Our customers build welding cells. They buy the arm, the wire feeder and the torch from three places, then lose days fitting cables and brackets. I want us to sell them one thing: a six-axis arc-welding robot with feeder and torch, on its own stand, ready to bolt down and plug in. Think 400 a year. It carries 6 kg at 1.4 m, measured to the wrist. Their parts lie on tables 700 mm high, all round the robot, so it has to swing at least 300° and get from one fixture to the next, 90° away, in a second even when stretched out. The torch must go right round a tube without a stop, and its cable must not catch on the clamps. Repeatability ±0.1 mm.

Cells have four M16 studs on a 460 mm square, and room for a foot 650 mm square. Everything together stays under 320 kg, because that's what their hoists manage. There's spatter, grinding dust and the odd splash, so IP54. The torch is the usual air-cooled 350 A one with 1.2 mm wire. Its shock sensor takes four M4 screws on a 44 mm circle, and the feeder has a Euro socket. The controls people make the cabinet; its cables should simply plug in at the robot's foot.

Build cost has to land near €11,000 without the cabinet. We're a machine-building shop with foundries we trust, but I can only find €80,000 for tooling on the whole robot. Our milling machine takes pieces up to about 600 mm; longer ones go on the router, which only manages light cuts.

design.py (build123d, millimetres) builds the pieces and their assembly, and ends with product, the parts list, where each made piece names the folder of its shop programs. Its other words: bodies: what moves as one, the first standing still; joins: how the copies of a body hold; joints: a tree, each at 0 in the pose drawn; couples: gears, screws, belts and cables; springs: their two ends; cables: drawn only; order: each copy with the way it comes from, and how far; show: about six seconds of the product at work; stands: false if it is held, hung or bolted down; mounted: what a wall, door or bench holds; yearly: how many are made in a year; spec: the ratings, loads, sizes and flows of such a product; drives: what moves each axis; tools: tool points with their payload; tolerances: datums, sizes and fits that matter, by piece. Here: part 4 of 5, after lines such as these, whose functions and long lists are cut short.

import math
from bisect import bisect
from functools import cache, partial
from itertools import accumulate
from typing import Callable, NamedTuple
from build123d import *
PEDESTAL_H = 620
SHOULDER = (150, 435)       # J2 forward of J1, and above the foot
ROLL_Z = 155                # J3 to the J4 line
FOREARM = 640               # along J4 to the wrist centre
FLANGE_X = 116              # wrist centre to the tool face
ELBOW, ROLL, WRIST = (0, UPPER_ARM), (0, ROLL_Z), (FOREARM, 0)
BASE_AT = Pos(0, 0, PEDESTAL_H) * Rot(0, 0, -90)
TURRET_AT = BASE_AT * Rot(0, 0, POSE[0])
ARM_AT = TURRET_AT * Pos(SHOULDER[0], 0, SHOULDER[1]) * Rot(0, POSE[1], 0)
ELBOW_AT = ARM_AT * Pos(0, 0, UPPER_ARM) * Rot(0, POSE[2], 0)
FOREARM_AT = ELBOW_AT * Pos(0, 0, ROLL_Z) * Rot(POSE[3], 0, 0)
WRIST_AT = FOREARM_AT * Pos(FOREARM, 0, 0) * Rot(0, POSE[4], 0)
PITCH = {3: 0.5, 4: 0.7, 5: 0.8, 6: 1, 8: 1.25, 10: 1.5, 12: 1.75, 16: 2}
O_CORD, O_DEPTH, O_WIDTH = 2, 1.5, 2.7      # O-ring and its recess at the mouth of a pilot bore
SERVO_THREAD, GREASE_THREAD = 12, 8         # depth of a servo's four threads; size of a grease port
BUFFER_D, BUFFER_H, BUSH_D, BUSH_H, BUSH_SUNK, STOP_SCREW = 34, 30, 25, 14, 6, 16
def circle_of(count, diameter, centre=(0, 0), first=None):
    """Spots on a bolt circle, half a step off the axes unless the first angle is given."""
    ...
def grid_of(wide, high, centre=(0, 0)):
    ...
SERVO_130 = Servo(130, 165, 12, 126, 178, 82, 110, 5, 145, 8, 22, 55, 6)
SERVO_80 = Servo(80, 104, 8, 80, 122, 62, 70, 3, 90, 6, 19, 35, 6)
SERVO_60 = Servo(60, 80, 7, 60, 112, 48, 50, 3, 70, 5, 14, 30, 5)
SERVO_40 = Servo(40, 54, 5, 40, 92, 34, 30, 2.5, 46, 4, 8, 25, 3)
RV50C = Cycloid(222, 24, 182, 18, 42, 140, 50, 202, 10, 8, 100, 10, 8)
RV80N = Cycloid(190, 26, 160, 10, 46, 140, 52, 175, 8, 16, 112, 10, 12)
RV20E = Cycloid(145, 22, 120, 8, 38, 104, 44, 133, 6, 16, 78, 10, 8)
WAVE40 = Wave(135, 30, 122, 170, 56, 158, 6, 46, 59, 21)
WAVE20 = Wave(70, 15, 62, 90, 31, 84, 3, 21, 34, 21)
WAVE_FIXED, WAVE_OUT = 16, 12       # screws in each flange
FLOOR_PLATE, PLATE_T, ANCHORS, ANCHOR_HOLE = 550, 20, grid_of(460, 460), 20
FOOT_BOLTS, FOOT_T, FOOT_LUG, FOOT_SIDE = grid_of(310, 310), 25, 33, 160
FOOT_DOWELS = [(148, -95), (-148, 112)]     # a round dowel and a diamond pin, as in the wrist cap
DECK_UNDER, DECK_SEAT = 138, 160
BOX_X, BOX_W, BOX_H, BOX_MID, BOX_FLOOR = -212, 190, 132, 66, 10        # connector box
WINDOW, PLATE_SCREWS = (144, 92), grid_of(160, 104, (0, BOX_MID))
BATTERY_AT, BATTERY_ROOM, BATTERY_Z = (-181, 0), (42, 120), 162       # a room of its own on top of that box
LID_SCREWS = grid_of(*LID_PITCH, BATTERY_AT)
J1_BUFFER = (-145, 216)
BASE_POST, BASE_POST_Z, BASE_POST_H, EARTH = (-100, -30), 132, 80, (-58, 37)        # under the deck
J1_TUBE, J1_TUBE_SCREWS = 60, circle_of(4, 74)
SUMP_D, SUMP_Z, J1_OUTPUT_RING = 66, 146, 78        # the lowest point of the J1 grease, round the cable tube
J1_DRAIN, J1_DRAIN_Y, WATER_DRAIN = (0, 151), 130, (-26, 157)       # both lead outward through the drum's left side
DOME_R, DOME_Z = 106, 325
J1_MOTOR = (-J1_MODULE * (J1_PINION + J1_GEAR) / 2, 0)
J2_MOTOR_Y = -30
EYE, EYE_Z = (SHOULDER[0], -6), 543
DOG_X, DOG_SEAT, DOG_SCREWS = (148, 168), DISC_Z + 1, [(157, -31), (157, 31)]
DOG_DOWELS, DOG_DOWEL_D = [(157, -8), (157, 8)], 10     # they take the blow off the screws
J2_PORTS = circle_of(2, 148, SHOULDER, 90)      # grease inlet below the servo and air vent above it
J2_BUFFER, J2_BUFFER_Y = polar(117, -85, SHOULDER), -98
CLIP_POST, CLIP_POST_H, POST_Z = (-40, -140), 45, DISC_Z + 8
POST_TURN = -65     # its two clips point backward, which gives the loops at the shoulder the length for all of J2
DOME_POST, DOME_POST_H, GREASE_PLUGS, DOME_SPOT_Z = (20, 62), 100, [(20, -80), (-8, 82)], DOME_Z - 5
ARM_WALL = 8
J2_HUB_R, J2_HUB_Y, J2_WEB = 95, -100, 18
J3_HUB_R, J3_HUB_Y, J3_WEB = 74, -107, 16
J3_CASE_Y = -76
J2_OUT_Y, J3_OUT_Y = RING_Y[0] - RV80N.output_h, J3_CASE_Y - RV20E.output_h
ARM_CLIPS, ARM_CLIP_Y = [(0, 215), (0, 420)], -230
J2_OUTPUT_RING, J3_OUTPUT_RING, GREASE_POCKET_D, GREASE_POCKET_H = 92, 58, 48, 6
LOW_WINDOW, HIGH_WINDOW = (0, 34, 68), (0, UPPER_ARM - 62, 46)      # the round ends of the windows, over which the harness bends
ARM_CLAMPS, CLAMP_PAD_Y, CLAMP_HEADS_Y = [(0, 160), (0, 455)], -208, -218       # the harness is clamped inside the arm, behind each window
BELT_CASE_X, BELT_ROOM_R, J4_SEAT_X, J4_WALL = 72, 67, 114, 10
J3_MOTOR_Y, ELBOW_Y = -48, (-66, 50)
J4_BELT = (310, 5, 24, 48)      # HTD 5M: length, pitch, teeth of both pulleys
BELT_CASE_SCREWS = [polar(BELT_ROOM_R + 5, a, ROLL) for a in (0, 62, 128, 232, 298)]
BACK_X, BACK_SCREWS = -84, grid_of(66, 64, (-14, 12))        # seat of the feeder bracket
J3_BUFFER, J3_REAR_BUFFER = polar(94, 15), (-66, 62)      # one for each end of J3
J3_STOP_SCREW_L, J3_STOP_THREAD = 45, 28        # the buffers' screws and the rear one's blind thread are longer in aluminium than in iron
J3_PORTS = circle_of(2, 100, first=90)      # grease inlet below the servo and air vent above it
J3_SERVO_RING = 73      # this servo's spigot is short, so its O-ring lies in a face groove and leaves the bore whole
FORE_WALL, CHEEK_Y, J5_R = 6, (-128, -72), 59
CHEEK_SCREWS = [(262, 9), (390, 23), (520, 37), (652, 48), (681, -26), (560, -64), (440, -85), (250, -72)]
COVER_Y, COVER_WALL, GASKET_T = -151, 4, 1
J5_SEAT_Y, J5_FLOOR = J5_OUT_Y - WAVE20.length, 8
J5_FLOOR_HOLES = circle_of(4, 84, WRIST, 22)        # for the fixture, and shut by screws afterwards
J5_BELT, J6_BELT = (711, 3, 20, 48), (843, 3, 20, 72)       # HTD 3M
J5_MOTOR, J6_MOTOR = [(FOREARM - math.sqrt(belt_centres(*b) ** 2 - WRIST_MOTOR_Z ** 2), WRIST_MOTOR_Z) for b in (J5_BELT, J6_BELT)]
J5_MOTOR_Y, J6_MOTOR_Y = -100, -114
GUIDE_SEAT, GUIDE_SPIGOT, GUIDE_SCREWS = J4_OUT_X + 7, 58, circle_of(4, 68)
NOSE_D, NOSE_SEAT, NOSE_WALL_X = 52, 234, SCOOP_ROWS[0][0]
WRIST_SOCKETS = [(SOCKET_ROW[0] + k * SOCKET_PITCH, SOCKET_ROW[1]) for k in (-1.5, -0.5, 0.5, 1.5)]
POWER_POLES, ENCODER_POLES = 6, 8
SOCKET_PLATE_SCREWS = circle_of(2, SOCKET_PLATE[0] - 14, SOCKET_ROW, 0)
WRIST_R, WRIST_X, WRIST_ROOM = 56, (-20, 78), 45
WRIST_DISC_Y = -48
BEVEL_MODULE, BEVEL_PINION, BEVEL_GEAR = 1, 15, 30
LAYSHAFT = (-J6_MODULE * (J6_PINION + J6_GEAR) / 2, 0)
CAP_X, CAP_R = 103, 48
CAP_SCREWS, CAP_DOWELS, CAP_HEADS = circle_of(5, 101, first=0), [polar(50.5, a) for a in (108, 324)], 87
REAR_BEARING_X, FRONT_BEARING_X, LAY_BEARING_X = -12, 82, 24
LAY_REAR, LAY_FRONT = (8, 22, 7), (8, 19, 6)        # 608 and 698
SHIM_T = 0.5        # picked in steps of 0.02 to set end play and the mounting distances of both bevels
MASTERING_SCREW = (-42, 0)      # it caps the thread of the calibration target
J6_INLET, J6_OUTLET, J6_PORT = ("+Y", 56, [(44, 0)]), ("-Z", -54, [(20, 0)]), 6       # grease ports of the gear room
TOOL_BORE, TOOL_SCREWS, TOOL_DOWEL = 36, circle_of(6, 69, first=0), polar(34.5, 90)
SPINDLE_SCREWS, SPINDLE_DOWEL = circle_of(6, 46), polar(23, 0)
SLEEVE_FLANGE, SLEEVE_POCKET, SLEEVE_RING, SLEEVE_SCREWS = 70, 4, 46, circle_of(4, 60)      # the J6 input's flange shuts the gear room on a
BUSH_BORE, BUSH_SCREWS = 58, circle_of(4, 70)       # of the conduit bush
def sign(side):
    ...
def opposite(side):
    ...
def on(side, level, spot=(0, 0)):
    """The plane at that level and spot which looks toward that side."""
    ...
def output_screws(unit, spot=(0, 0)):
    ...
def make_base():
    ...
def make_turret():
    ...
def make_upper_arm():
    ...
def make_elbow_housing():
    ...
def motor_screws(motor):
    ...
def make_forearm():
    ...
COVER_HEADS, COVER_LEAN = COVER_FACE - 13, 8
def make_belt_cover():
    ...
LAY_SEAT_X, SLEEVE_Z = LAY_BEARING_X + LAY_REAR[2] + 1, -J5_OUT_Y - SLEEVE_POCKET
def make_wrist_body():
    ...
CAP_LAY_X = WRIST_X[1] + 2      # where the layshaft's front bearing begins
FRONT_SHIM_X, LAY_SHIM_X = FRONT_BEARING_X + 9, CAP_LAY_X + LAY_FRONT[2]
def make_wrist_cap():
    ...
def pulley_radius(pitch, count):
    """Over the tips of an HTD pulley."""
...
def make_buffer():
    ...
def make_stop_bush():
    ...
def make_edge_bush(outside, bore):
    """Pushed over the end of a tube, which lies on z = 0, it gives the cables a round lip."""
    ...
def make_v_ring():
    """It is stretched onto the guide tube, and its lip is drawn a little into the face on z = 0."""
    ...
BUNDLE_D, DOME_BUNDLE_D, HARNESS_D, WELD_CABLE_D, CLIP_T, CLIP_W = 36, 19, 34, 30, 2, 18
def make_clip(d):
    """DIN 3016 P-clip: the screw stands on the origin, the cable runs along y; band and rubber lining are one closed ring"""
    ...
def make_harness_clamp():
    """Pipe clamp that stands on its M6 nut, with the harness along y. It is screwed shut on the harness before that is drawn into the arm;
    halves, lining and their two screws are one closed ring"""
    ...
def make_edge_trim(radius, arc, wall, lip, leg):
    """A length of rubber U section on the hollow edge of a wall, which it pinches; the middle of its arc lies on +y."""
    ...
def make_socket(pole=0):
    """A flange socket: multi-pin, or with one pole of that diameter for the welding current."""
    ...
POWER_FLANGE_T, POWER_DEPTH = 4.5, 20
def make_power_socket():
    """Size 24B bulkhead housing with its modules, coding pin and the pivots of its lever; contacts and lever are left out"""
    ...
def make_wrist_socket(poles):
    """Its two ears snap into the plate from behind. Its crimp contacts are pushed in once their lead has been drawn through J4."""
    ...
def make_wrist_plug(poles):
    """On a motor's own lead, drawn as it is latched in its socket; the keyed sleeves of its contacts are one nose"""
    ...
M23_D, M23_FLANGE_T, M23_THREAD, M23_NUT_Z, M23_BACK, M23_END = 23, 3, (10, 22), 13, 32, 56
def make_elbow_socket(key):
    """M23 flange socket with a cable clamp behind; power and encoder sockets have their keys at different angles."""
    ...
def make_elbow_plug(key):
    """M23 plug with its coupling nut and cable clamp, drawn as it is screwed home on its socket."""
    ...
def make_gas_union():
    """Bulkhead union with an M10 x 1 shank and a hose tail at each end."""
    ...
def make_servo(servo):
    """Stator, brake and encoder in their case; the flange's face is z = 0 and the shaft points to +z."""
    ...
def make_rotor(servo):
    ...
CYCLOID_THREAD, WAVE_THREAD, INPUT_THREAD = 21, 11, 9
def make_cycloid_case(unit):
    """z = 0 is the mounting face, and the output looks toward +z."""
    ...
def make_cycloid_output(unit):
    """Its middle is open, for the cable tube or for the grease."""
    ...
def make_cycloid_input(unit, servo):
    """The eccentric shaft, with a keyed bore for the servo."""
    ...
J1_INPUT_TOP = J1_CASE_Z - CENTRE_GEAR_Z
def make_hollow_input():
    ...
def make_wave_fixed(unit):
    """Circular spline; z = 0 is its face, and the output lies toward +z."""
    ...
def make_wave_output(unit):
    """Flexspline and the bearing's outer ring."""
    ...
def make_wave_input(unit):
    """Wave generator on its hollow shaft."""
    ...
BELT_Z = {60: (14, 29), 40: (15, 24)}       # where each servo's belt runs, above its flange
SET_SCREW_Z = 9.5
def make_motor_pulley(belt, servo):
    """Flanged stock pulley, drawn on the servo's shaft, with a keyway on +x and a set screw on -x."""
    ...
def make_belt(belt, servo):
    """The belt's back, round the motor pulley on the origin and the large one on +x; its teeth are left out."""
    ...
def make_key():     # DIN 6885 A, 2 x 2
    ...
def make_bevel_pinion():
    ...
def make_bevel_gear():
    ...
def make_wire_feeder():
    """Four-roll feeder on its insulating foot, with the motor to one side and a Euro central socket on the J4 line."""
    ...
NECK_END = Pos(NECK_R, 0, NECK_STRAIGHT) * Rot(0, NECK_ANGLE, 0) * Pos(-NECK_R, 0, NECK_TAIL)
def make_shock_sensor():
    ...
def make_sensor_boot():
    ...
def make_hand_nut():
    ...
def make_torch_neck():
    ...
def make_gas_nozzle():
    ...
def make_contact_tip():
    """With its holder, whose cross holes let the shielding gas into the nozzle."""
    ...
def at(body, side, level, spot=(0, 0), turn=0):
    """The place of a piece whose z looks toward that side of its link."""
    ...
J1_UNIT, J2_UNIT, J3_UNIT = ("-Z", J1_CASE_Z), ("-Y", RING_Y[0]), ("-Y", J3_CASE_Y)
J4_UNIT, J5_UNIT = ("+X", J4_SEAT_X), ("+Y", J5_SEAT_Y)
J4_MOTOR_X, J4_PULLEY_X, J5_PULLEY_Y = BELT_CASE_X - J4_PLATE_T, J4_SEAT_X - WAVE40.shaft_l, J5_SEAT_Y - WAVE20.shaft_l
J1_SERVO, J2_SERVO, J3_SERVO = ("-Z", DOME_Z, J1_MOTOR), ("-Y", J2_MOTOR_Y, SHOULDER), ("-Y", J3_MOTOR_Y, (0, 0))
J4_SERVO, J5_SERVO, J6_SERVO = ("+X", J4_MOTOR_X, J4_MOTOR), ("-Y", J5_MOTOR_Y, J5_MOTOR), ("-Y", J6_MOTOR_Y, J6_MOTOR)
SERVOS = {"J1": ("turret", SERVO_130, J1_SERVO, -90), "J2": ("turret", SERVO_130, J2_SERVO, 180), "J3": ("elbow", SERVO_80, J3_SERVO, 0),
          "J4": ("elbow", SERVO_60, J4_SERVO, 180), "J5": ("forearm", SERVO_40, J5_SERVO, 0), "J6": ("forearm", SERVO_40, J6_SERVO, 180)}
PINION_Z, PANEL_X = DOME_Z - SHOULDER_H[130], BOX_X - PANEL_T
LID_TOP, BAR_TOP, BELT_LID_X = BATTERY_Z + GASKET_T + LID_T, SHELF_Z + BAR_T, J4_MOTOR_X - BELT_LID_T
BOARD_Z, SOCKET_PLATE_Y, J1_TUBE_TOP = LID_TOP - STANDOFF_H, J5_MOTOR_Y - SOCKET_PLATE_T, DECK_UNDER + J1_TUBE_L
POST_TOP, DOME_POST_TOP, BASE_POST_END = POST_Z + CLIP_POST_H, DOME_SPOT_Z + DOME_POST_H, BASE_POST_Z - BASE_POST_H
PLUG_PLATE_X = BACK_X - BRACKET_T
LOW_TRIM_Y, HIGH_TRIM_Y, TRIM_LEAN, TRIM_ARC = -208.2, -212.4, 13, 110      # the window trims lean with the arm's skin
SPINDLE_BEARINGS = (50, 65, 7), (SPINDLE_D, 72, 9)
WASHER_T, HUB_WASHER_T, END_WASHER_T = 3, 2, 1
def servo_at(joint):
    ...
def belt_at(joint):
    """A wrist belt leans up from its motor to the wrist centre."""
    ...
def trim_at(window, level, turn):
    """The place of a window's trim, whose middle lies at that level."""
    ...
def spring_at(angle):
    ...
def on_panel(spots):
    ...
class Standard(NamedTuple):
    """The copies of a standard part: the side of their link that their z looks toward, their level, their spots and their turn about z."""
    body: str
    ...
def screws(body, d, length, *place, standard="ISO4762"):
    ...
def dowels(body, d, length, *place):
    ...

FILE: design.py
def diamond_pin(body, d, length, shank, side, level, spots):
    """The second of two locating pins. It is relieved toward the first, so it sets the angle and lets their distance stray."""
    entry = {"bought": f"diamond locating pin {d} x {length}, hardened and ground, shank p6, head g6", "material": "steel", "finish": "steel"}
    (a, b), (u, v) = spots
    return Standard(body, entry, partial(make_diamond_pin, d, length, shank), side, level, spots[1:], math.degrees(math.atan2(v - b, u - a)))


def spring_pin(body, d, length, *place):
    entry = {"bought": f"slotted spring pin ISO 8752 {d} x {length}", "material": "spring steel", "finish": "blackened steel"}
    return Standard(body, entry, partial(make_spring_pin, d, length), *place)


def washers(body, *place):
    return Standard(body, {"bought": "ISO7089 M16", "finish": "blackened steel"}, partial(make_ring, 17, 30, WASHER_T), *place)


def hub_washers(*place):
    return Standard("upper arm", {"bought": "ISO7089 M10", "finish": "blackened steel"}, partial(make_ring, 10.5, 20, HUB_WASHER_T), *place)


def flat_ring(name, body, bore, outside, thickness, *place, metal="steel"):
    entry = {"bought": f"{name} {bore} x {outside} x {thickness}", "material": metal, "finish": metal}
    return Standard(body, entry, partial(make_ring, bore, outside, thickness), *place)


def plug_rings(body, d, *place):
    return flat_ring("sealing washer DIN 7603 A", body, d + 0.2, d + 4, 1, *place, metal="copper")


def plugs(body, d, length, side, level, spots, standard="ISO4762"):
    """Screws that shut grease ports, each on its sealing washer."""
    return screws(body, d, length, side, level + sign(side), spots, standard=standard)


def stop_screw(body, side, level, *spots, length=40):
    return screws(body, STOP_SCREW, length, side, level + sign(side) * BUSH_H, list(spots))


def o_ring(body, bore, side, level, spot=(0, 0)):
    """In the recess of the face that looks toward that side."""
    return Standard(body, {"bought": f"ORING {bore}x{O_CORD}"}, partial(make_o_ring, bore), side, level - sign(side) * O_DEPTH / 2, [spot])


def lip_seal(body, bore, outside, width, *place):
    entry = {"bought": f"radial shaft seal {bore} x {outside} x {width}", "material": "rubber NBR", "finish": "black rubber"}
    return Standard(body, entry, partial(make_ring, bore - 0.3, outside, width, 0.4), *place)


def servo_screws(joint, length):
    body, servo, (side, level, spot), _ = SERVOS[joint]
    return screws(body, servo.screw, length, opposite(side), level - sign(side) * servo.plate, circle_of(4, servo.pcd, spot))


def case_screws(body, unit, length, side, level, spot=(0, 0)):
    return screws(body, unit.case_screw, length, side, level - unit.flange, circle_of(unit.case_count, unit.case_pcd, spot))


def pulley_screw(joint, length):
    """The set screw of a motor pulley, with its tip on the shaft."""
    _, servo, (side, level, spot), _ = SERVOS[joint]
    tip, axis = on(side, level, spot).from_local_coords((-servo.shaft / 2 - length, 0, SET_SCREW_Z)), "Y" if side[1] == "X" else "X"
    along = list(tip)
    return screws(joint + " rotor", 4, length, "-" + axis, along.pop("XYZ".index(axis)), [tuple(along)], standard="ISO4026")


# Screws are set with medium thread locker, and those of reducers and stops are class 12.9
STANDARD = {
    "Anchor stud": Standard("base", {"bought": "ROD M16x50"}, partial(make_stud, 16, 50), "+Z", 50 - PEDESTAL_H, ANCHORS),       # the part in the floor is left out
    "Anchor washer": washers("base", "+Z", PLATE_T - PEDESTAL_H, ANCHORS),
    "Anchor nut": Standard("base", {"bought": "ISO4032 M16"}, partial(make_nut, 16, 14.8), "+Z", PLATE_T + WASHER_T - PEDESTAL_H, ANCHORS),
    "Foot dowel": dowels("base", 12, 30, "+Z", -16, FOOT_DOWELS[:1]),
    "Foot diamond pin": diamond_pin("base", 12, 30, 16, "+Z", -16, FOOT_DOWELS),
    "Foot washer": washers("base", "+Z", FOOT_T, FOOT_BOLTS),
    "Foot bolt": screws("base", 16, 45, "+Z", FOOT_T + WASHER_T, FOOT_BOLTS),
    "J1 output screw": screws("base", 10, 40, "-Z", DECK_UNDER, output_screws(RV50C)),
    "Cable tube screw": screws("base", 4, 14, "-Z", DECK_UNDER - J1_TUBE_FLANGE, J1_TUBE_SCREWS),
    "J1 buffer screw": stop_screw("base", "-X", J1_BUFFER[0], (0, J1_BUFFER[1])),
    "J1 tube O-ring": o_ring("base", J1_TUBE, "-Z", DECK_UNDER),
    "J1 output O-ring": o_ring("base", J1_OUTPUT_RING, "+Z", DECK_SEAT),
    "Drain plug ring": plug_rings("base", 10, "+Y", J1_DRAIN_Y, [J1_DRAIN]),
    "Drain plug": plugs("base", 10, 12, "+Y", J1_DRAIN_Y, [J1_DRAIN]),
    "Base clip screw": screws("base", 6, 12, "-Z", BASE_POST_END - CLIP_T, [BASE_POST]),
    "Earth lug": flat_ring("ring terminal", "base", 6.4, 12, 1, "-Z", DECK_UNDER, [EARTH], metal="copper"),
    "Earth lock washer": flat_ring("toothed lock washer DIN 6797 A", "base", 6.4, 11, 0.7, "-Z", DECK_UNDER - 1, [EARTH]),
    "Earth screw": screws("base", 6, 10, "-Z", DECK_UNDER - 1.7, [EARTH]),
    "Union nut": Standard("base", {"bought": "ISO4035 M10x1"}, partial(make_nut, 10, 5), "+X", BOX_X, on_panel([GAS_UNION])),
    "Panel screw": screws("base", 5, 10, "-X", PANEL_X, PLATE_SCREWS),
    "Socket screw": screws("base", 3, 6, "-X", PANEL_X - 3, on_panel(ROUND_SCREWS)),
    "Power socket screw": screws("base", 4, 8, "-X", PANEL_X - POWER_FLANGE_T, on_panel(grid_of(*POWER_PITCH, POWER))),
    "Standoff": Standard("base", {"bought": f"STANDOFF M3x{STANDOFF_H}"}, partial(make_ring, 3, 4.2, STANDOFF_H), "-Z", LID_TOP, STANDOFFS),
    "Board screw": screws("base", 3, 6, "-Z", BOARD_Z - BOARD_T, STANDOFFS),
    "Battery lid screw": screws("base", 4, 10, "+Z", LID_TOP, LID_SCREWS),

    "J1 case O-ring": o_ring("turret", RV50C.spigot, *J1_UNIT),
    "J1 case screw": case_screws("turret", RV50C, 40, *J1_UNIT),
    "J1 lip seal": lip_seal("turret", J1_TUBE, 72, 8, "+Z", DOME_Z - 9),
    "Centre gear screw": screws("J1 input", 5, 30, "+Z", CENTRE_GEAR_Z + CENTRE_TEETH.end, CENTRE_GEAR_SCREWS),
    "Pinion washer": flat_ring("shaft end washer", "J1 rotor", 6.6, 30, WASHER_T, "-Z", PINION_Z - PINION_TEETH.end, [J1_MOTOR]),
    "Pinion screw": screws("J1 rotor", 6, 16, "-Z", PINION_Z - PINION_TEETH.end - WASHER_T, [J1_MOTOR], standard="ISO7380"),
    "J1 servo O-ring": o_ring("turret", SERVO_130.pilot, "+Z", DOME_Z, J1_MOTOR),
    "J1 servo screw": servo_screws("J1", 22),
    "Stop dog dowel": dowels("turret", DOG_DOWEL_D, 20, "-Z", DOG_SEAT + 8, DOG_DOWELS),
    "Stop dog screw": screws("turret", 8, 16, "-Z", DOG_SEAT - DOG_WING + DOG_SUNK, DOG_SCREWS),
    "J2 case O-ring": o_ring("turret", RV80N.spigot, *J2_UNIT, SHOULDER),
    "J2 case screw": case_screws("turret", RV80N, 40, *J2_UNIT, SHOULDER),
    "J2 servo O-ring": o_ring("turret", SERVO_130.pilot, "+Y", J2_MOTOR_Y, SHOULDER),
    "J2 servo screw": servo_screws("J2", 22),
    "J2 buffer screw": stop_screw("turret", "-Y", J2_BUFFER_Y, J2_BUFFER),
    "Grease plug ring": plug_rings("turret", GREASE_THREAD, "+Z", DOME_SPOT_Z, GREASE_PLUGS),
    "Grease plug": plugs("turret", GREASE_THREAD, 10, "+Z", DOME_SPOT_Z, GREASE_PLUGS, "ISO4017"),
    "J2 plug ring": plug_rings("turret", GREASE_THREAD, "+Y", J2_MOTOR_Y, J2_PORTS),
    "J2 grease plug": plugs("turret", GREASE_THREAD, 12, "+Y", J2_MOTOR_Y, J2_PORTS),
    "Dome clip screw": screws("turret", 6, 12, "+Z", DOME_POST_TOP + CLIP_T, [DOME_POST]),
    "Post clip screw": screws("turret", 6, 14, "+Z", POST_TOP + 2 * CLIP_T, [CLIP_POST]),

    "J2 output washer": hub_washers("-Y", J2_OUT_Y - J2_WEB, output_screws(RV80N)),
    "J2 output screw": screws("upper arm", 10, 35, "-Y", J2_OUT_Y - J2_WEB - HUB_WASHER_T, output_screws(RV80N)),
    "J3 output washer": hub_washers("-Y", J3_OUT_Y - J3_WEB, output_screws(RV20E, ELBOW)),
    "J3 output screw": screws("upper arm", 10, 35, "-Y", J3_OUT_Y - J3_WEB - HUB_WASHER_T, output_screws(RV20E, ELBOW)),
    "Arm clip screw": screws("upper arm", 6, 12, "-Y", ARM_CLIP_Y - CLIP_T, ARM_CLIPS),
    "Arm clamp screw": screws("upper arm", 6, 16, "-Y", CLAMP_HEADS_Y, ARM_CLAMPS, standard="ISO7380"),
    "J2 output O-ring": o_ring("upper arm", J2_OUTPUT_RING, "+Y", J2_OUT_Y),
    "J2 outlet ring": plug_rings("upper arm", GREASE_THREAD, "-Y", J2_OUT_Y - J2_WEB),
    "J2 outlet plug": plugs("upper arm", GREASE_THREAD, 10, "-Y", J2_OUT_Y - J2_WEB, [(0, 0)]),
    "J3 output O-ring": o_ring("upper arm", J3_OUTPUT_RING, "+Y", J3_OUT_Y, ELBOW),
    "J3 outlet ring": plug_rings("upper arm", GREASE_THREAD, "-Y", J3_OUT_Y - J3_WEB, [ELBOW]),
    "J3 outlet plug": plugs("upper arm", GREASE_THREAD, 10, "-Y", J3_OUT_Y - J3_WEB, [ELBOW]),

    "J3 case O-ring": o_ring("elbow", RV20E.spigot, *J3_UNIT),
    "J3 case screw": case_screws("elbow", RV20E, 35, *J3_UNIT),
    "J3 servo O-ring": o_ring("elbow", J3_SERVO_RING, "+Y", J3_MOTOR_Y),
    "J3 servo screw": servo_screws("J3", 18),
    "J3 buffer screw": stop_screw("elbow", "-Y", J3_CASE_Y, J3_BUFFER, J3_REAR_BUFFER, length=J3_STOP_SCREW_L),
    "J3 plug ring": plug_rings("elbow", GREASE_THREAD, "+Y", J3_MOTOR_Y, J3_PORTS),
    "J3 grease plug": plugs("elbow", GREASE_THREAD, 12, "+Y", J3_MOTOR_Y, J3_PORTS),
    "J4 fixed screw": screws("elbow", WAVE40.screw, 20, "-X", J4_SEAT_X - J4_WALL, circle_of(WAVE_FIXED, WAVE40.fixed_pcd, ROLL)),
    "J4 pulley screw": screws("J4 input", 3, 22, "-X", J4_PULLEY_X - J4_PULLEY_WEB, [(a, ROLL_Z + b) for a, b in end_screws(WAVE40)]),
    "J4 plate screw": screws("elbow", 5, 16, "-X", J4_MOTOR_X, BELT_CASE_SCREWS),
    "Belt case lid screw": screws("elbow", 4, 8, "-X", BELT_LID_X, BELT_LID_SCREWS),
    "J4 servo screw": servo_screws("J4", 12),
    "J4 set screw": pulley_screw("J4", 10),
    "Bracket screw": screws("elbow", 8, 20, "-X", BACK_X - BRACKET_T, BACK_SCREWS),
    "Plug plate screw": screws("elbow", 5, 8, "-X", PLUG_PLATE_X - PLUG_PLATE_T, PLUG_PLATE_SCREWS),
    "Elbow socket screw": screws("elbow", 3, 6, "+X", PLUG_PLATE_X + M23_FLANGE_T, ELBOW_SOCKET_SCREWS),
    "Feeder screw": screws("elbow", 6, 14, "+Z", SHELF_Z + 8, FEEDER_SCREWS),
    "Right cover screw": screws("elbow", 5, 8, "-Y", HOOD_Y[0], HOOD_SCREWS, standard="ISO7380"),
    "Left cover screw": screws("elbow", 5, 8, "+Y", HOOD_Y[1], HOOD_SCREWS, standard="ISO7380"),
    "Support screw": screws("elbow", 6, 14, "+Z", BAR_TOP, BAR_SCREWS[1:]),
    "Loop guide screw": screws("elbow", 6, 16, "+Z", BAR_TOP + CLIP_T, BAR_SCREWS[:1]),
    "Support clip screw": screws("elbow", 6, 20, "+Z", BAR_TOP + 2 * CLIP_T, BAR_CLIPS),

    "J4 output screw": screws("forearm", WAVE40.screw, 35, "-X", J4_SEAT_X + WAVE40.fixed_h + 1, circle_of(WAVE_OUT, WAVE40.output_pcd)),
    "Guide tube screw": screws("forearm", 3, 8, "-X", GUIDE_SEAT - GUIDE_FLANGE, GUIDE_SCREWS),
    "Nose shim": flat_ring("shim ring", "forearm", NOSE_D + 0.2, 60, NOSE_SHIM_T, "+X", NOSE_WALL_X),
    "J5 fixed screw": screws("forearm", 3, 16, "-Y", J5_SEAT_Y - J5_FLOOR, circle_of(WAVE_FIXED, WAVE20.fixed_pcd, WRIST)),
    "Blanking screw": screws("forearm", 5, 8, "-Y", J5_SEAT_Y - J5_FLOOR, J5_FLOOR_HOLES, standard="ISO7380"),
    "J5 pulley screw": screws("J5 input", 3, 10, "-Y", J5_PULLEY_Y - J5_PULLEY_WEB, [(FOREARM + a, b) for a, b in end_screws(WAVE20)], standard="ISO7380"),
    "J5 servo screw": servo_screws("J5", 10),
    "J6 servo screw": servo_screws("J6", 10),
    "J5 set screw": pulley_screw("J5", 4),
    "J6 set screw": pulley_screw("J6", 4),
    "J5 plate screw": screws("forearm", 4, 12, "-Y", J5_MOTOR_Y - WRIST_PLATE_T, motor_screws(J5_MOTOR)),
    "J6 plate screw": screws("forearm", 4, 12, "-Y", J6_MOTOR_Y - WRIST_PLATE_T, motor_screws(J6_MOTOR)),
    "Socket plate screw": screws("forearm", 4, 8, "-Y", SOCKET_PLATE_Y, SOCKET_PLATE_SCREWS),
    "Belt cover screw": screws("forearm", 4, 22, "-Y", COVER_HEADS, CHEEK_SCREWS),

    "J5 output screw": screws("wrist", 3, 22, "-Y", J5_SEAT_Y + WAVE20.fixed_h + 1, circle_of(WAVE_OUT, WAVE20.output_pcd)),
    "Mastering screw": screws("wrist", 8, 8, "+Y", WRIST_DISC_Y - 2, [MASTERING_SCREW], standard="ISO4017"),
    "J6 inlet ring": plug_rings("wrist", J6_PORT, *J6_INLET),
    "J6 inlet plug": plugs("wrist", J6_PORT, 8, *J6_INLET, "ISO7380"),
    "J6 outlet ring": plug_rings("wrist", J6_PORT, *J6_OUTLET),
    "J6 outlet plug": plugs("wrist", J6_PORT, 8, *J6_OUTLET, "ISO7380"),
    "Cap dowel": dowels("wrist", 4, 10, "+X", WRIST_X[1] - 5, CAP_DOWELS[:1]),
    "Cap diamond pin": diamond_pin("wrist", 4, 10, 5, "+X", WRIST_X[1] - 5, CAP_DOWELS),
    "Cap screw": screws("wrist", 4, 16, "+X", CAP_HEADS, CAP_SCREWS),
    "J6 lip seal": lip_seal("wrist", SPINDLE_D, 70, 8, "+X", CAP_X - 8),
    "Drive shaft seal": lip_seal("wrist", *DRIVE_SEAL, "-Y", -DRIVE_SEAL_Z),
    "Sleeve O-ring": o_ring("wrist", SLEEVE_RING, "-Y", -SLEEVE_Z),
    "Sleeve screw": screws("wrist", 3, 8, "-Y", -SLEEVE_HEADS, SLEEVE_SCREWS, standard="ISO7380"),
    "Conduit bush screw": screws("wrist", 3, 10, "-X", BUSH_FACE_X, BUSH_SCREWS, standard="ISO7380"),
    "J6 pulley washer": flat_ring("shaft end washer", "J6 shaft", 3.2, 12, END_WASHER_T, "-Y", -J6_PULLEY_Z[1]),
    "J6 pulley screw": screws("J6 shaft", 3, 8, "-Y", -J6_PULLEY_Z[1] - END_WASHER_T, standard="ISO7380"),
    "Bevel pinion pin": spring_pin("J6 shaft", PINION_PIN, 12, "+X", -6, [(-PINION_PIN_Z, 0)]),
    "Bevel gear pin": spring_pin("layshaft", GEAR_PIN, 16, "+Y", LAYSHAFT[0] - 8, [(GEAR_PIN_X, 0)]),
    "Spindle shim": flat_ring("shim ring", "wrist", 66, 71.8, SHIM_T, "+X", FRONT_SHIM_X),
    "Layshaft shim": flat_ring("shim ring", "wrist", 15, 18.8, SHIM_T, "+X", LAY_SHIM_X, [LAYSHAFT]),
    "Bevel gear shim": flat_ring("shim ring", "wrist", 17.5, 21.8, SHIM_T, "-X", LAY_BEARING_X, [LAYSHAFT]),
    "Bevel pinion shim": flat_ring("shim ring", "wrist", 13.6, 15.8, SHIM_T, "+Y", -DRIVE_BEARING_Z),
    "Drive bearing shim": flat_ring("shim ring", "wrist", 13.6, 15.8, SHIM_T, "-Y", -DRIVE_BEARING_END),

    "Split wheel dowel": dowels("tool", SPRING_DOWEL, 10, "-X", SPLIT_X - 0.3, LOOSE_DOWELS),
    "Spindle wheel dowel": dowels("tool", SPRING_DOWEL, 14, "+X", SPLIT_X - SPRING_SLOT_DEPTH + 0.3, FIXED_DOWELS),
    "Flange dowel": dowels("tool", 4, 10, "+X", SPINDLE_END - 5, [SPINDLE_DOWEL]),
    "Flange screw": screws("tool", 4, 12, "+X", FLANGE_HEADS, SPINDLE_SCREWS),
    "Tool dowel": dowels("tool", 4, 10, "+X", FLANGE_X - 5, [TOOL_DOWEL]),
    "Mount screw": screws("tool", 4, 25, "+X", FLANGE_X + MOUNT_WEB, TOOL_SCREWS),
    "Sensor screw": screws("tool", 4, 25, "-X", MOUNT_END - MOUNT_WEB, SENSOR_SCREWS)}


def fitted(name):
    part = STANDARD[name]
    return [at(part.body, part.side, part.level, spot, part.turn) * part.make() for spot in part.spots]

if __name__ == "__main__":
    buffer, bush, clamp, spring, wrist_plate = make_buffer(), make_stop_bush(), make_harness_clamp(), make_wheel_spring(), make_wrist_motor_plate()
    (motor_socket, motor_plug), (encoder_socket, encoder_plug) = [(make_wrist_socket(poles), make_wrist_plug(poles)) for poles in (POWER_POLES, ENCODER_POLES)]
    wrist_pulley = make_motor_pulley(J5_BELT, SERVO_40)
    (small_inner, small_outer), (lay_rear_inner, lay_rear_outer), (lay_front_inner, lay_front_outer) = [make_bearing_rings(*sizes) for sizes in (SMALL_BEARING, LAY_REAR, LAY_FRONT)]
    (rear_inner, rear_outer), (front_inner, front_outer) = [make_bearing_rings(*sizes) for sizes in SPINDLE_BEARINGS]
    torch_at = at("tool", "+X", MOUNT_END)
    assembly = Compound(children=[
        at("base", "+Z", -PEDESTAL_H) * make_floor_plate(),  # Floor plate-1
        at("base", "+Z", PLATE_T - PEDESTAL_H) * make_column(),  # Column-1
        at("base", "+Z", -PLATE_T) * make_top_plate(),  # Top plate-1
        BASE_AT * make_base(),  # Base-1
        at("base", "+Z", DECK_UNDER) * make_cable_tube(),  # Cable tube-1
        at("base", "+Z", J1_TUBE_TOP) * make_edge_bush(J1_TUBE, J1_TUBE - 6.5),  # J1 edge bush-1
        at("base", "-X", J1_BUFFER[0], (0, J1_BUFFER[1])) * buffer,  # Buffer-1
        at("base", "-X", J1_BUFFER[0], (0, J1_BUFFER[1])) * bush,  # Buffer bush-1
        at("base", "-Z", BASE_POST_Z, BASE_POST) * make_clip_post(BASE_POST_H),  # Base clip post-1
        at("base", "-Z", BASE_POST_END, BASE_POST, -90) * make_clip(BUNDLE_D),  # Bundle clip-1
        at("base", "-X", BOX_X, (0, BOX_MID)) * make_connector_plate(),  # Connector plate-1
        at("base", "-X", PANEL_X, *on_panel([POWER])) * make_power_socket(),  # Power socket-1
        at("base", "-X", PANEL_X, *on_panel([SIGNAL])) * make_socket(),  # Socket-1
        at("base", "-X", PANEL_X, *on_panel([WELDING])) * make_socket(13),  # Welding socket-1
        at("base", "-X", PANEL_X, *on_panel([GAS_UNION])) * make_gas_union(),  # Gas union-1
        at("base", "+Z", BATTERY_Z, BATTERY_AT) * make_lid_gasket(),  # Lid gasket-1
        at("base", "+Z", BATTERY_Z + GASKET_T, BATTERY_AT) * make_battery_lid(),  # Battery lid-1
        at("base", "-Z", BOARD_Z, BATTERY_AT, 90) * make_battery_board(),  # Battery board-1

        at("base", *J1_UNIT) * make_cycloid_output(RV50C),  # J1 reducer output-1
        at("turret", *J1_UNIT) * make_cycloid_case(RV50C),  # J1 reducer case-1
        at("turret", *J1_UNIT) * make_hollow_input(),  # J1 reducer input-1
        at("turret", "+Z", CENTRE_GEAR_Z) * make_centre_gear(),  # Centre gear-1
        at("turret", "-Z", PINION_Z, J1_MOTOR) * make_j1_pinion(),  # J1 pinion-1
        servo_at("J1") * make_servo(SERVO_130),  # J1 servo-1
        at("turret", *J1_SERVO) * make_rotor(SERVO_130),  # J1 rotor-1
        TURRET_AT * make_turret(),  # Turret-1
        at("turret", "+X", DOG_X[0], (0, DOG_SEAT)) * make_stop_dog(),  # Stop dog-1
        at("turret", "+Z", EYE_Z, EYE) * make_lifting_eye(),  # Lifting eye-1
        at("turret", "-Y", J2_BUFFER_Y, J2_BUFFER) * buffer,  # Buffer-2
        at("turret", "-Y", J2_BUFFER_Y, J2_BUFFER) * bush,  # Buffer bush-2
        at("turret", "+Z", POST_Z, CLIP_POST) * make_clip_post(CLIP_POST_H),  # Clip post-1
        at("turret", "+Z", DOME_SPOT_Z, DOME_POST) * make_clip_post(DOME_POST_H),  # Dome clip post-1
        at("turret", "+Z", DOME_POST_TOP, DOME_POST, 180) * make_clip(DOME_BUNDLE_D),  # Dome clip-1
        at("turret", "+Z", POST_TOP, CLIP_POST, POST_TURN + 180) * make_clip(HARNESS_D),  # Harness clip-1
        at("turret", "+Z", POST_TOP + CLIP_T, CLIP_POST, POST_TURN) * make_clip(WELD_CABLE_D),  # Cable clip-1

        servo_at("J2") * make_servo(SERVO_130),  # J2 servo-1
        at("turret", *J2_SERVO) * make_rotor(SERVO_130),  # J2 rotor-1
        at("turret", *J2_UNIT, SHOULDER) * make_cycloid_input(RV80N, SERVO_130),  # J2 reducer input-1
        at("turret", *J2_UNIT, SHOULDER) * make_cycloid_case(RV80N),  # J2 reducer case-1
        at("upper arm", *J2_UNIT) * make_cycloid_output(RV80N),  # J2 reducer output-1
        ARM_AT * make_upper_arm(),  # Upper arm-1
        at("upper arm", "-Y", ARM_CLIP_Y, ARM_CLIPS[0], 180) * make_clip(WELD_CABLE_D),  # Cable clip-2
        at("upper arm", "-Y", ARM_CLIP_Y, ARM_CLIPS[1], 180) * make_clip(WELD_CABLE_D),  # Cable clip-3
        *[at("upper arm", "+Y", CLAMP_PAD_Y, spot) * clamp for spot in ARM_CLAMPS],  # Harness clamp
        trim_at(LOW_WINDOW, LOW_TRIM_Y, 0) * make_edge_trim(LOW_WINDOW[2], TRIM_ARC, ARM_WALL, 3, 8),  # Low window trim-1
        trim_at(HIGH_WINDOW, HIGH_TRIM_Y, 180) * make_edge_trim(HIGH_WINDOW[2], TRIM_ARC, ARM_WALL, 3, 8),  # High window trim-1

        at("upper arm", *J3_UNIT, ELBOW) * make_cycloid_output(RV20E),  # J3 reducer output-1
        at("elbow", *J3_UNIT) * make_cycloid_case(RV20E),  # J3 reducer case-1
        at("elbow", *J3_UNIT) * make_cycloid_input(RV20E, SERVO_80),  # J3 reducer input-1
        servo_at("J3") * make_servo(SERVO_80),  # J3 servo-1
        at("elbow", *J3_SERVO) * make_rotor(SERVO_80),  # J3 rotor-1
        ELBOW_AT * make_elbow_housing(),  # Elbow housing-1
        at("elbow", "-Y", J3_CASE_Y, J3_BUFFER) * buffer,  # Buffer-3
        at("elbow", "-Y", J3_CASE_Y, J3_BUFFER) * bush,  # Buffer bush-3
        at("elbow", "-Y", J3_CASE_Y, J3_REAR_BUFFER) * buffer,  # Buffer-4
        at("elbow", "-Y", J3_CASE_Y, J3_REAR_BUFFER) * bush,  # Buffer bush-4
        at("elbow", "+Z", SHELF_Z) * make_feeder_bracket(),  # Feeder bracket-1
        ELBOW_AT * make_wire_feeder(),  # Wire feeder-1
        at("elbow", "+Z", HOOD_Z) * make_feeder_cover(),  # Feeder cover-1
        at("elbow", "+Z", SHELF_Z) * make_cable_support(),  # Cable support-1
        at("elbow", "+Z", BAR_TOP, BAR_CLIPS[0], BAR_ANGLE + 90) * make_clip(HARNESS_D),  # Harness clip-2
        at("elbow", "+Z", BAR_TOP, BAR_CLIPS[1], BAR_ANGLE + 90) * make_clip(HARNESS_D),  # Harness clip-3
        at("elbow", "+Z", BAR_TOP + CLIP_T, BAR_CLIPS[0], BAR_ANGLE - 90) * make_clip(WELD_CABLE_D),  # Cable clip-4
        at("elbow", "+Z", BAR_TOP + CLIP_T, BAR_CLIPS[1], BAR_ANGLE - 90) * make_clip(WELD_CABLE_D),  # Cable clip-5
        at("elbow", "+Z", BAR_TOP, BAR_SCREWS[0]) * make_clip(WELD_CABLE_D),  # Cable clip-6
        at("elbow", "+X", HOOD_X[1] - HOOD_T / 2, WELD_NOTCH) * make_edge_trim(WELD_NOTCH_W / 2, 180, HOOD_T, 1.5, 6),  # Notch trim-1
        at("elbow", "+X", PLUG_PLATE_X - PLUG_PLATE_T) * make_plug_plate(),  # Plug plate-1
        at("elbow", "+X", PLUG_PLATE_X, ELBOW_SOCKETS[0]) * make_elbow_socket(90),  # Elbow power socket-1
        at("elbow", "+X", PLUG_PLATE_X, ELBOW_SOCKETS[0]) * make_elbow_plug(90),  # Elbow power plug-1
        at("elbow", "+X", PLUG_PLATE_X, ELBOW_SOCKETS[1]) * make_elbow_socket(0),  # Elbow encoder socket-1
        at("elbow", "+X", PLUG_PLATE_X, ELBOW_SOCKETS[1]) * make_elbow_plug(0),  # Elbow encoder plug-1

        at("elbow", "-X", BELT_CASE_X, ROLL) * make_j4_motor_plate(),  # J4 motor plate-1
        at("elbow", "-X", J4_MOTOR_X, ROLL) * make_belt_case_lid(),  # Belt case lid-1
        servo_at("J4") * make_servo(SERVO_60),  # J4 servo-1
        at("elbow", *J4_SERVO) * make_rotor(SERVO_60),  # J4 rotor-1
        at("elbow", *J4_SERVO) * make_motor_pulley(J4_BELT, SERVO_60),  # J4 motor pulley-1
        at("elbow", *J4_SERVO) * make_belt(J4_BELT, SERVO_60),  # J4 belt-1
        at("elbow", "-X", J4_PULLEY_X, ROLL) * make_j4_pulley(),  # J4 pulley-1
        at("elbow", *J4_UNIT, ROLL) * make_wave_input(WAVE40),  # J4 wave generator-1
        at("elbow", *J4_UNIT, ROLL) * make_wave_fixed(WAVE40),  # J4 circular spline-1
        at("forearm", *J4_UNIT) * make_wave_output(WAVE40),  # J4 flexspline-1
        FOREARM_AT * make_forearm(),  # Forearm-1
        at("forearm", "+X", 0) * make_guide_tube(),  # Guide tube-1
        at("forearm", "-X", BELT_LID_X) * make_v_ring(),  # V-ring-1
        at("forearm", "-X", GUIDE_Z[0]) * make_edge_bush(GUIDE_D, GUIDE_BORE),  # J4 edge bush-1
        at("forearm", "+X", LINER_Z[0]) * make_ring(LINER_BORE, LINER_D, LINER_Z[1] - LINER_Z[0], 0.4),  # Liner-1
        at("forearm", "+X", 0) * make_conduit_nose(),  # Conduit nose-1
        at("forearm", "+X", NOSE_WALL_X + NOSE_SHIM_T) * make_circlip(NOSE_GROOVE),  # Nose circlip-1
        at("forearm", "-Y", J5_MOTOR_Y) * make_socket_plate(),  # Socket plate-1
        *[at("forearm", "-Y", J5_MOTOR_Y, spot) * motor_socket for spot in WRIST_SOCKETS[::2]],  # Wrist power socket
        *[at("forearm", "-Y", J5_MOTOR_Y, spot) * encoder_socket for spot in WRIST_SOCKETS[1::2]],  # Wrist encoder socket
        *[at("forearm", "-Y", J5_MOTOR_Y, spot) * motor_plug for spot in WRIST_SOCKETS[::2]],  # Wrist power plug
        *[at("forearm", "-Y", J5_MOTOR_Y, spot) * encoder_plug for spot in WRIST_SOCKETS[1::2]],  # Wrist encoder plug
        at("forearm", "-Y", CHEEK_Y[0]) * make_cover_gasket(),  # Cover gasket-1
        FOREARM_AT * Pos(FOREARM, 0, 0) * Rot(0, -COVER_LEAN, 0) * make_belt_cover(),  # Belt cover-1

        at("forearm", *J5_SERVO) * wrist_plate,  # Wrist motor plate-1
        servo_at("J5") * make_servo(SERVO_40),  # J5 servo-1
        at("forearm", *J5_SERVO) * make_rotor(SERVO_40),  # J5 rotor-1
        at("forearm", *J5_SERVO) * wrist_pulley,  # Wrist motor pulley-1
        belt_at("J5") * make_belt(J5_BELT, SERVO_40),  # J5 belt-1
        at("forearm", "-Y", J5_PULLEY_Y, WRIST) * make_j5_pulley(),  # J5 pulley-1
        at("forearm", *J5_UNIT, WRIST) * make_wave_input(WAVE20),  # J5 wave generator-1
        at("forearm", *J5_UNIT, WRIST) * make_wave_fixed(WAVE20),  # J5 circular spline-1
        at("wrist", *J5_UNIT) * make_wave_output(WAVE20),  # J5 flexspline-1
        WRIST_AT * make_wrist_body(),  # Wrist body-1
        WRIST_AT * make_wrist_cap(),  # Wrist cap-1
        at("wrist", "+X", 0) * make_conduit_bush(),  # Conduit bush-1

        at("forearm", *J6_SERVO) * wrist_plate,  # Wrist motor plate-2
        servo_at("J6") * make_servo(SERVO_40),  # J6 servo-1
        at("forearm", *J6_SERVO) * make_rotor(SERVO_40),  # J6 rotor-1
        at("forearm", *J6_SERVO) * wrist_pulley,  # Wrist motor pulley-2
        belt_at("J6") * make_belt(J6_BELT, SERVO_40),  # J6 belt-1
        at("wrist", "-Y", 0) * make_j6_pulley(),  # J6 pulley-1
        at("wrist", "-Y", 0) * make_key(),  # Key-1
        at("wrist", "-Y", 0) * make_drive_shaft(),  # Drive shaft-1
        at("wrist", "-Y", 0) * make_bearing_sleeve(),  # Bearing sleeve-1
        at("wrist", "-Y", 0) * make_snap_ring(),  # Snap ring-1
        at("wrist", "-Y", -NEEDLE_Z) * make_ring(NEEDLE[0] + 0.04, *NEEDLE[1:], 0.3),  # Needle bearing outer ring-1
        at("wrist", "-Y", -DRIVE_BEARING_Z) * small_inner,  # Drive bearing inner ring-1
        at("wrist", "-Y", -DRIVE_BEARING_Z) * small_outer,  # Drive bearing outer ring-1
        at("wrist", "-Y", LAYSHAFT[0]) * make_bevel_pinion(),  # Bevel pinion-1
        at("wrist", "+X", 0, LAYSHAFT) * make_bevel_gear(),  # Bevel gear-1
        at("wrist", "+X", 0, LAYSHAFT) * make_layshaft(),  # Layshaft-1
        at("wrist", "+X", LAY_BEARING_X, LAYSHAFT) * lay_rear_inner,  # Layshaft bearing inner ring-1
        at("wrist", "+X", LAY_BEARING_X, LAYSHAFT) * lay_rear_outer,  # Layshaft bearing outer ring-1
        at("wrist", "+X", CAP_LAY_X, LAYSHAFT) * lay_front_inner,  # Cap bearing inner ring-1
        at("wrist", "+X", CAP_LAY_X, LAYSHAFT) * lay_front_outer,  # Cap bearing outer ring-1
        at("tool", "+X", 0) * make_spindle(),  # Spindle-1
        at("tool", "+X", 0) * make_split_wheel(),  # Split wheel-1
        *[spring_at(angle) * spring for angle in SPRING_ANGLES],  # Wheel spring
        at("tool", "+X", WHEEL_CLIP_X, turn=160) * make_circlip(SPINDLE_GROOVE),  # Wheel circlip-1
        at("tool", "+X", REAR_BEARING_X) * rear_inner,  # Rear bearing inner ring-1
        at("wrist", "+X", REAR_BEARING_X) * rear_outer,  # Rear bearing outer ring-1
        at("tool", "+X", FRONT_BEARING_X) * front_inner,  # Front bearing inner ring-1
        at("wrist", "+X", FRONT_BEARING_X) * front_outer,  # Front bearing outer ring-1
        at("tool", "+X", 0) * make_tool_flange(),  # Tool flange-1

        at("tool", "+X", 0) * make_torch_mount(),  # Torch mount-1
        torch_at * make_shock_sensor(),  # Shock sensor-1
        torch_at * make_sensor_boot(),  # Sensor boot-1
        torch_at * make_hand_nut(),  # Hand nut-1
        torch_at * make_torch_neck(),  # Torch neck-1
        torch_at * NECK_END * make_contact_tip(),  # Contact tip-1
        torch_at * NECK_END * make_gas_nozzle(),  # Gas nozzle-1

        *fitted("Anchor stud"),  # Anchor stud
        *fitted("Anchor washer"),  # Anchor washer
        *fitted("Anchor nut"),  # Anchor nut
        *fitted("Foot dowel"),  # Foot dowel
        *fitted("Foot diamond pin"),  # Foot diamond pin
        *fitted("Foot washer"),  # Foot washer
        *fitted("Foot bolt"),  # Foot bolt
        *fitted("J1 output screw"),  # J1 output screw
        *fitted("Cable tube screw"),  # Cable tube screw
        *fitted("J1 buffer screw"),  # J1 buffer screw
        *fitted("J1 tube O-ring"),  # J1 tube O-ring
        *fitted("J1 output O-ring"),  # J1 output O-ring
        *fitted("Drain plug ring"),  # Drain plug ring
        *fitted("Drain plug"),  # Drain plug
        *fitted("Base clip screw"),  # Base clip screw
        *fitted("Earth lug"),  # Earth lug
        *fitted("Earth lock washer"),  # Earth lock washer
        *fitted("Earth screw"),  # Earth screw
        *fitted("Union nut"),  # Union nut
        *fitted("Panel screw"),  # Panel screw
        *fitted("Socket screw"),  # Socket screw
        *fitted("Power socket screw"),  # Power socket screw
        *fitted("Standoff"),  # Standoff
        *fitted("Board screw"),  # Board screw
        *fitted("Battery lid screw"),  # Battery lid screw
        *fitted("J1 case O-ring"),  # J1 case O-ring
        *fitted("J1 case screw"),  # J1 case screw
        *fitted("J1 lip seal"),  # J1 lip seal
        *fitted("Centre gear screw"),  # Centre gear screw
        *fitted("Pinion washer"),  # Pinion washer
        *fitted("Pinion screw"),  # Pinion screw
        *fitted("J1 servo O-ring"),  # J1 servo O-ring
        *fitted("J1 servo screw"),  # J1 servo screw
        *fitted("Stop dog dowel"),  # Stop dog dowel
        *fitted("Stop dog screw"),  # Stop dog screw
        *fitted("J2 case O-ring"),  # J2 case O-ring
        *fitted("J2 case screw"),  # J2 case screw
        *fitted("J2 servo O-ring"),  # J2 servo O-ring
        *fitted("J2 servo screw"),  # J2 servo screw
        *fitted("J2 buffer screw"),  # J2 buffer screw
        *fitted("Grease plug ring"),  # Grease plug ring
        *fitted("Grease plug"),  # Grease plug
        *fitted("J2 plug ring"),  # J2 plug ring
        *fitted("J2 grease plug"),  # J2 grease plug
        *fitted("Dome clip screw"),  # Dome clip screw
        *fitted("Post clip screw"),  # Post clip screw
        *fitted("J2 output washer"),  # J2 output washer
        *fitted("J2 output screw"),  # J2 output screw
        *fitted("J3 output washer"),  # J3 output washer
        *fitted("J3 output screw"),  # J3 output screw
        *fitted("Arm clip screw"),  # Arm clip screw
        *fitted("Arm clamp screw"),  # Arm clamp screw
        *fitted("J2 output O-ring"),  # J2 output O-ring
        *fitted("J2 outlet ring"),  # J2 outlet ring
        *fitted("J2 outlet plug"),  # J2 outlet plug
        *fitted("J3 output O-ring"),  # J3 output O-ring
        *fitted("J3 outlet ring"),  # J3 outlet ring
        *fitted("J3 outlet plug"),  # J3 outlet plug
        *fitted("J3 case O-ring"),  # J3 case O-ring
        *fitted("J3 case screw"),  # J3 case screw
        *fitted("J3 servo O-ring"),  # J3 servo O-ring
        *fitted("J3 servo screw"),  # J3 servo screw
        *fitted("J3 buffer screw"),  # J3 buffer screw
        *fitted("J3 plug ring"),  # J3 plug ring
        *fitted("J3 grease plug"),  # J3 grease plug
        *fitted("J4 fixed screw"),  # J4 fixed screw
        *fitted("J4 pulley screw"),  # J4 pulley screw
        *fitted("J4 plate screw"),  # J4 plate screw
        *fitted("Belt case lid screw"),  # Belt case lid screw
        *fitted("J4 servo screw"),  # J4 servo screw
        *fitted("J4 set screw"),  # J4 set screw
        *fitted("Bracket screw"),  # Bracket screw
        *fitted("Plug plate screw"),  # Plug plate screw
        *fitted("Elbow socket screw"),  # Elbow socket screw
        *fitted("Feeder screw"),  # Feeder screw
        *fitted("Right cover screw"),  # Right cover screw
        *fitted("Left cover screw"),  # Left cover screw
        *fitted("Support screw"),  # Support screw
        *fitted("Loop guide screw"),  # Loop guide screw
        *fitted("Support clip screw"),  # Support clip screw
        *fitted("J4 output screw"),  # J4 output screw
        *fitted("Guide tube screw"),  # Guide tube screw
        *fitted("Nose shim"),  # Nose shim
        *fitted("J5 fixed screw"),  # J5 fixed screw
        *fitted("Blanking screw"),  # Blanking screw
        *fitted("J5 pulley screw"),  # J5 pulley screw
        *fitted("J5 servo screw"),  # J5 servo screw
        *fitted("J6 servo screw"),  # J6 servo screw
        *fitted("J5 set screw"),  # J5 set screw
        *fitted("J6 set screw"),  # J6 set screw
        *fitted("J5 plate screw"),  # J5 plate screw
        *fitted("J6 plate screw"),  # J6 plate screw
        *fitted("Socket plate screw"),  # Socket plate screw
        *fitted("Belt cover screw"),  # Belt cover screw
        *fitted("J5 output screw"),  # J5 output screw
        *fitted("Mastering screw"),  # Mastering screw
        *fitted("J6 inlet ring"),  # J6 inlet ring
        *fitted("J6 inlet plug"),  # J6 inlet plug
        *fitted("J6 outlet ring"),  # J6 outlet ring
        *fitted("J6 outlet plug"),  # J6 outlet plug
        *fitted("Cap dowel"),  # Cap dowel
        *fitted("Cap diamond pin"),  # Cap diamond pin
        *fitted("Cap screw"),  # Cap screw
        *fitted("J6 lip seal"),  # J6 lip seal
        *fitted("Drive shaft seal"),  # Drive shaft seal
        *fitted("Sleeve O-ring"),  # Sleeve O-ring
        *fitted("Sleeve screw"),  # Sleeve screw
        *fitted("Conduit bush screw"),  # Conduit bush screw
        *fitted("J6 pulley washer"),  # J6 pulley washer
        *fitted("J6 pulley screw"),  # J6 pulley screw
        *fitted("Bevel pinion pin"),  # Bevel pinion pin
        *fitted("Bevel gear pin"),  # Bevel gear pin
        *fitted("Spindle shim"),  # Spindle shim
        *fitted("Layshaft shim"),  # Layshaft shim
        *fitted("Bevel gear shim"),  # Bevel gear shim
        *fitted("Bevel pinion shim"),  # Bevel pinion shim
        *fitted("Drive bearing shim"),  # Drive bearing shim
        *fitted("Split wheel dowel"),  # Split wheel dowel
        *fitted("Spindle wheel dowel"),  # Spindle wheel dowel
        *fitted("Flange dowel"),  # Flange dowel
        *fitted("Flange screw"),  # Flange screw
        *fitted("Tool dowel"),  # Tool dowel
        *fitted("Mount screw"),  # Mount screw
        *fitted("Sensor screw"),  # Sensor screw
    ])


# ================================================================ the product
ORANGE, BLACK = "#cf5a28 paint", "black paint"
MADE = {"Floor plate": ("mild steel S235", BLACK), "Column": ("mild steel S235", BLACK), "Top plate": ("mild steel S235", BLACK),
        "Base": ("cast iron", BLACK), "Turret": ("ductile iron", ORANGE), "Stop dog": ("mild steel S235", ORANGE),
        **dict.fromkeys(("Upper arm", "Elbow housing", "Forearm", "Belt cover", "Wrist body", "Wrist cap"), ("aluminium A356", ORANGE)),
        **dict.fromkeys(("Centre gear", "J1 pinion", "Drive shaft"), ("case-hardening steel 16MnCr5", "steel")),
        **dict.fromkeys(("Layshaft", "Spindle", "Split wheel"), ("alloy steel 42CrMo4", "steel")), "Wheel spring": ("spring steel", "steel"),
        **dict.fromkeys(("J4 pulley", "J5 pulley", "J6 pulley", "Bearing sleeve", "Guide tube"), ("aluminium 6061-T6", "aluminium")), "Torch mount": ("phenolic laminate", "black plastic"),
        "Cable tube": ("steel C45", "steel"), "Tool flange": ("steel C45", "zinc steel"),
        **dict.fromkeys(("Conduit bush", "Conduit nose"), ("acetal (POM)", "black plastic")),
        **dict.fromkeys(("Connector plate", "Battery lid", "J4 motor plate", "Belt case lid", "Wrist motor plate", "Socket plate", "Plug plate"), ("mild steel S235", "zinc steel")),
        "Feeder bracket": ("mild steel S235", BLACK), "Cable support": ("mild steel S235", BLACK), "Feeder cover": ("steel DC01", BLACK),
        **dict.fromkeys(("Cover gasket", "Lid gasket"), ("rubber NBR", "black rubber")), "Battery board": ("FR4", "green plastic")}


def threads(spots, d, start, end, male=False):
    return [{"male": male, "d": d, "pitch": PITCH[d], "from": [*spot, start], "to": [*spot, end]} for spot in spots]


def cross_thread(d, start, end, z):
    return [{"male": False, "d": d, "pitch": PITCH[d], "from": [start, 0, z], "to": [end, 0, z]}]


def bought(name, material, finish, grams=None, threads=()):
    return {"bought": name, "material": material, "finish": finish, **({"grams": grams} if grams else {}), **({"threads": threads} if threads else {})}


def servo_unit(joint, rating, case_grams, rotor_grams):
    servo = SERVOS[joint][1]
    name = f"AC servo motor {rating}, {servo.flange} flange, with 24 V brake and absolute encoder"
    end = threads([(0, 0)], 6, servo.shaft_l, servo.shaft_l - 18) if servo is SERVO_130 else ()
    return {f"{joint} servo": bought(name, "aluminium", BLACK, case_grams), f"{joint} rotor": bought(name, "steel", "steel", rotor_grams, end)}


def cycloid_unit(joint, unit, name, grams, input_threads=()):
    tapped = threads(output_screws(unit), unit.output_screw, unit.output_h, unit.output_h - CYCLOID_THREAD)
    return {f"{joint} reducer case": bought(name, "steel", ORANGE, grams[0]), f"{joint} reducer output": bought(name, "steel", "steel", grams[1], tapped),
            f"{joint} reducer input": bought(name, "steel", "steel", grams[2], input_threads)}


def wave_unit(joint, unit, name, grams):
    return {f"{joint} circular spline": bought(name, "steel", "steel", grams[0], threads(circle_of(WAVE_FIXED, unit.fixed_pcd), unit.screw, 0, WAVE_THREAD)),
            f"{joint} flexspline": bought(name, "steel", "steel", grams[1]),
            f"{joint} wave generator": bought(name, "steel", "steel", grams[2], threads(end_screws(unit), 3, -unit.shaft_l, INPUT_THREAD - unit.shaft_l))}


def motor_pulley(belt, servo):
    name = f"flanged timing pulley HTD {belt[1]}M, {belt[2]} teeth, bore {servo.shaft} with keyway"
    return bought(name, "aluminium", "aluminium", threads=cross_thread(4, 1 - pulley_radius(belt[1], belt[2]), -servo.shaft / 2, SET_SCREW_Z))


def timing_belt(belt, servo):
    start, end = BELT_Z[servo.flange]
    return bought(f"timing belt HTD {belt[0]}-{belt[1]}M-{end - start}", "rubber CR", "black rubber")


def bearing(name, entry):
    return {f"{name} bearing inner ring": entry, f"{name} bearing outer ring": entry}


def fine_thread(d, start, end, male=False):
    return [{"male": male, "d": d, "pitch": 1, "from": [0, 0, start], "to": [0, 0, end]}]


def wrist_connector(kind, poles):
    name = f"latching crimp connector of the Micro-Fit 3.0 type, {poles} poles 600 V 5 A"
    return {f"Wrist {kind} socket": bought(f"{name}, snap-in panel housing", "PA6", "black plastic", 3), f"Wrist {kind} plug": bought(f"{name}, cable housing", "PA6", "black plastic", 2)}


def elbow_connector(kind, contacts):
    return {f"Elbow {kind} socket": bought(f"keyed M23 flange socket with cable clamp, IP67, {contacts}", "zinc", "zinc steel", 60, fine_thread(M23_D, *M23_THREAD, True)),
            f"Elbow {kind} plug": bought(f"keyed M23 plug with cable clamp, IP67, {contacts}", "zinc", "zinc steel", 80, fine_thread(M23_D, M23_NUT_Z, M23_THREAD[1]))}


def clip_post(height):
    ends = threads([(0, 0)], 6, 0, -POST_STUD, True) + threads([(0, 0)], 6, height, height - POST_THREAD)
    return bought(f"hexagon spacer M6 x {height}, male and female", "steel", "zinc steel", threads=ends)


def retaining_ring(name):
    return {**bought(name, "spring steel", "blackened steel"), "flexible": True}


STOP = f"polyurethane stop buffer {BUFFER_D} x {BUFFER_H} on a hardened steel bush for M{STOP_SCREW}"
BEVELS = f"case-hardened and lapped bevel gear module {BEVEL_MODULE}, of a pair matched to {BEVEL_PLAY} backlash"
TORCH = "air-cooled robot MIG torch 350 A, 45 degree neck, with insulated swivel connector and shock sensor"
BOUGHT = {
    **servo_unit("J1", "1.5 kW 6 N m", 6900, 2000), **servo_unit("J2", "2 kW 7.7 N m", 7600, 2400), **servo_unit("J3", "750 W 2.4 N m", 2600, 700),
    **servo_unit("J4", "400 W 1.27 N m", 1350, 350), **servo_unit("J5", "150 W 0.48 N m", 650, 150), **servo_unit("J6", "150 W 0.48 N m", 650, 150),
    **cycloid_unit("J1", RV50C, "hollow cycloidal reducer size 50C, 32.54:1, 490 N m", (6000, 6400, 2200), threads(CENTRE_GEAR_SCREWS, 5, J1_INPUT_TOP, J1_INPUT_TOP + 13)),
    **cycloid_unit("J2", RV80N, "cycloidal reducer size 80N, 121:1, 784 N m", (3600, 5400, 300)),

    **cycloid_unit("J3", RV20E, "cycloidal reducer size 20E, 121:1, 167 N m", (1900, 2600, 200)),
    **wave_unit("J4", WAVE40, "hollow strain wave reducer size 40, 50:1, 137 N m", (2300, 2300, 800)),
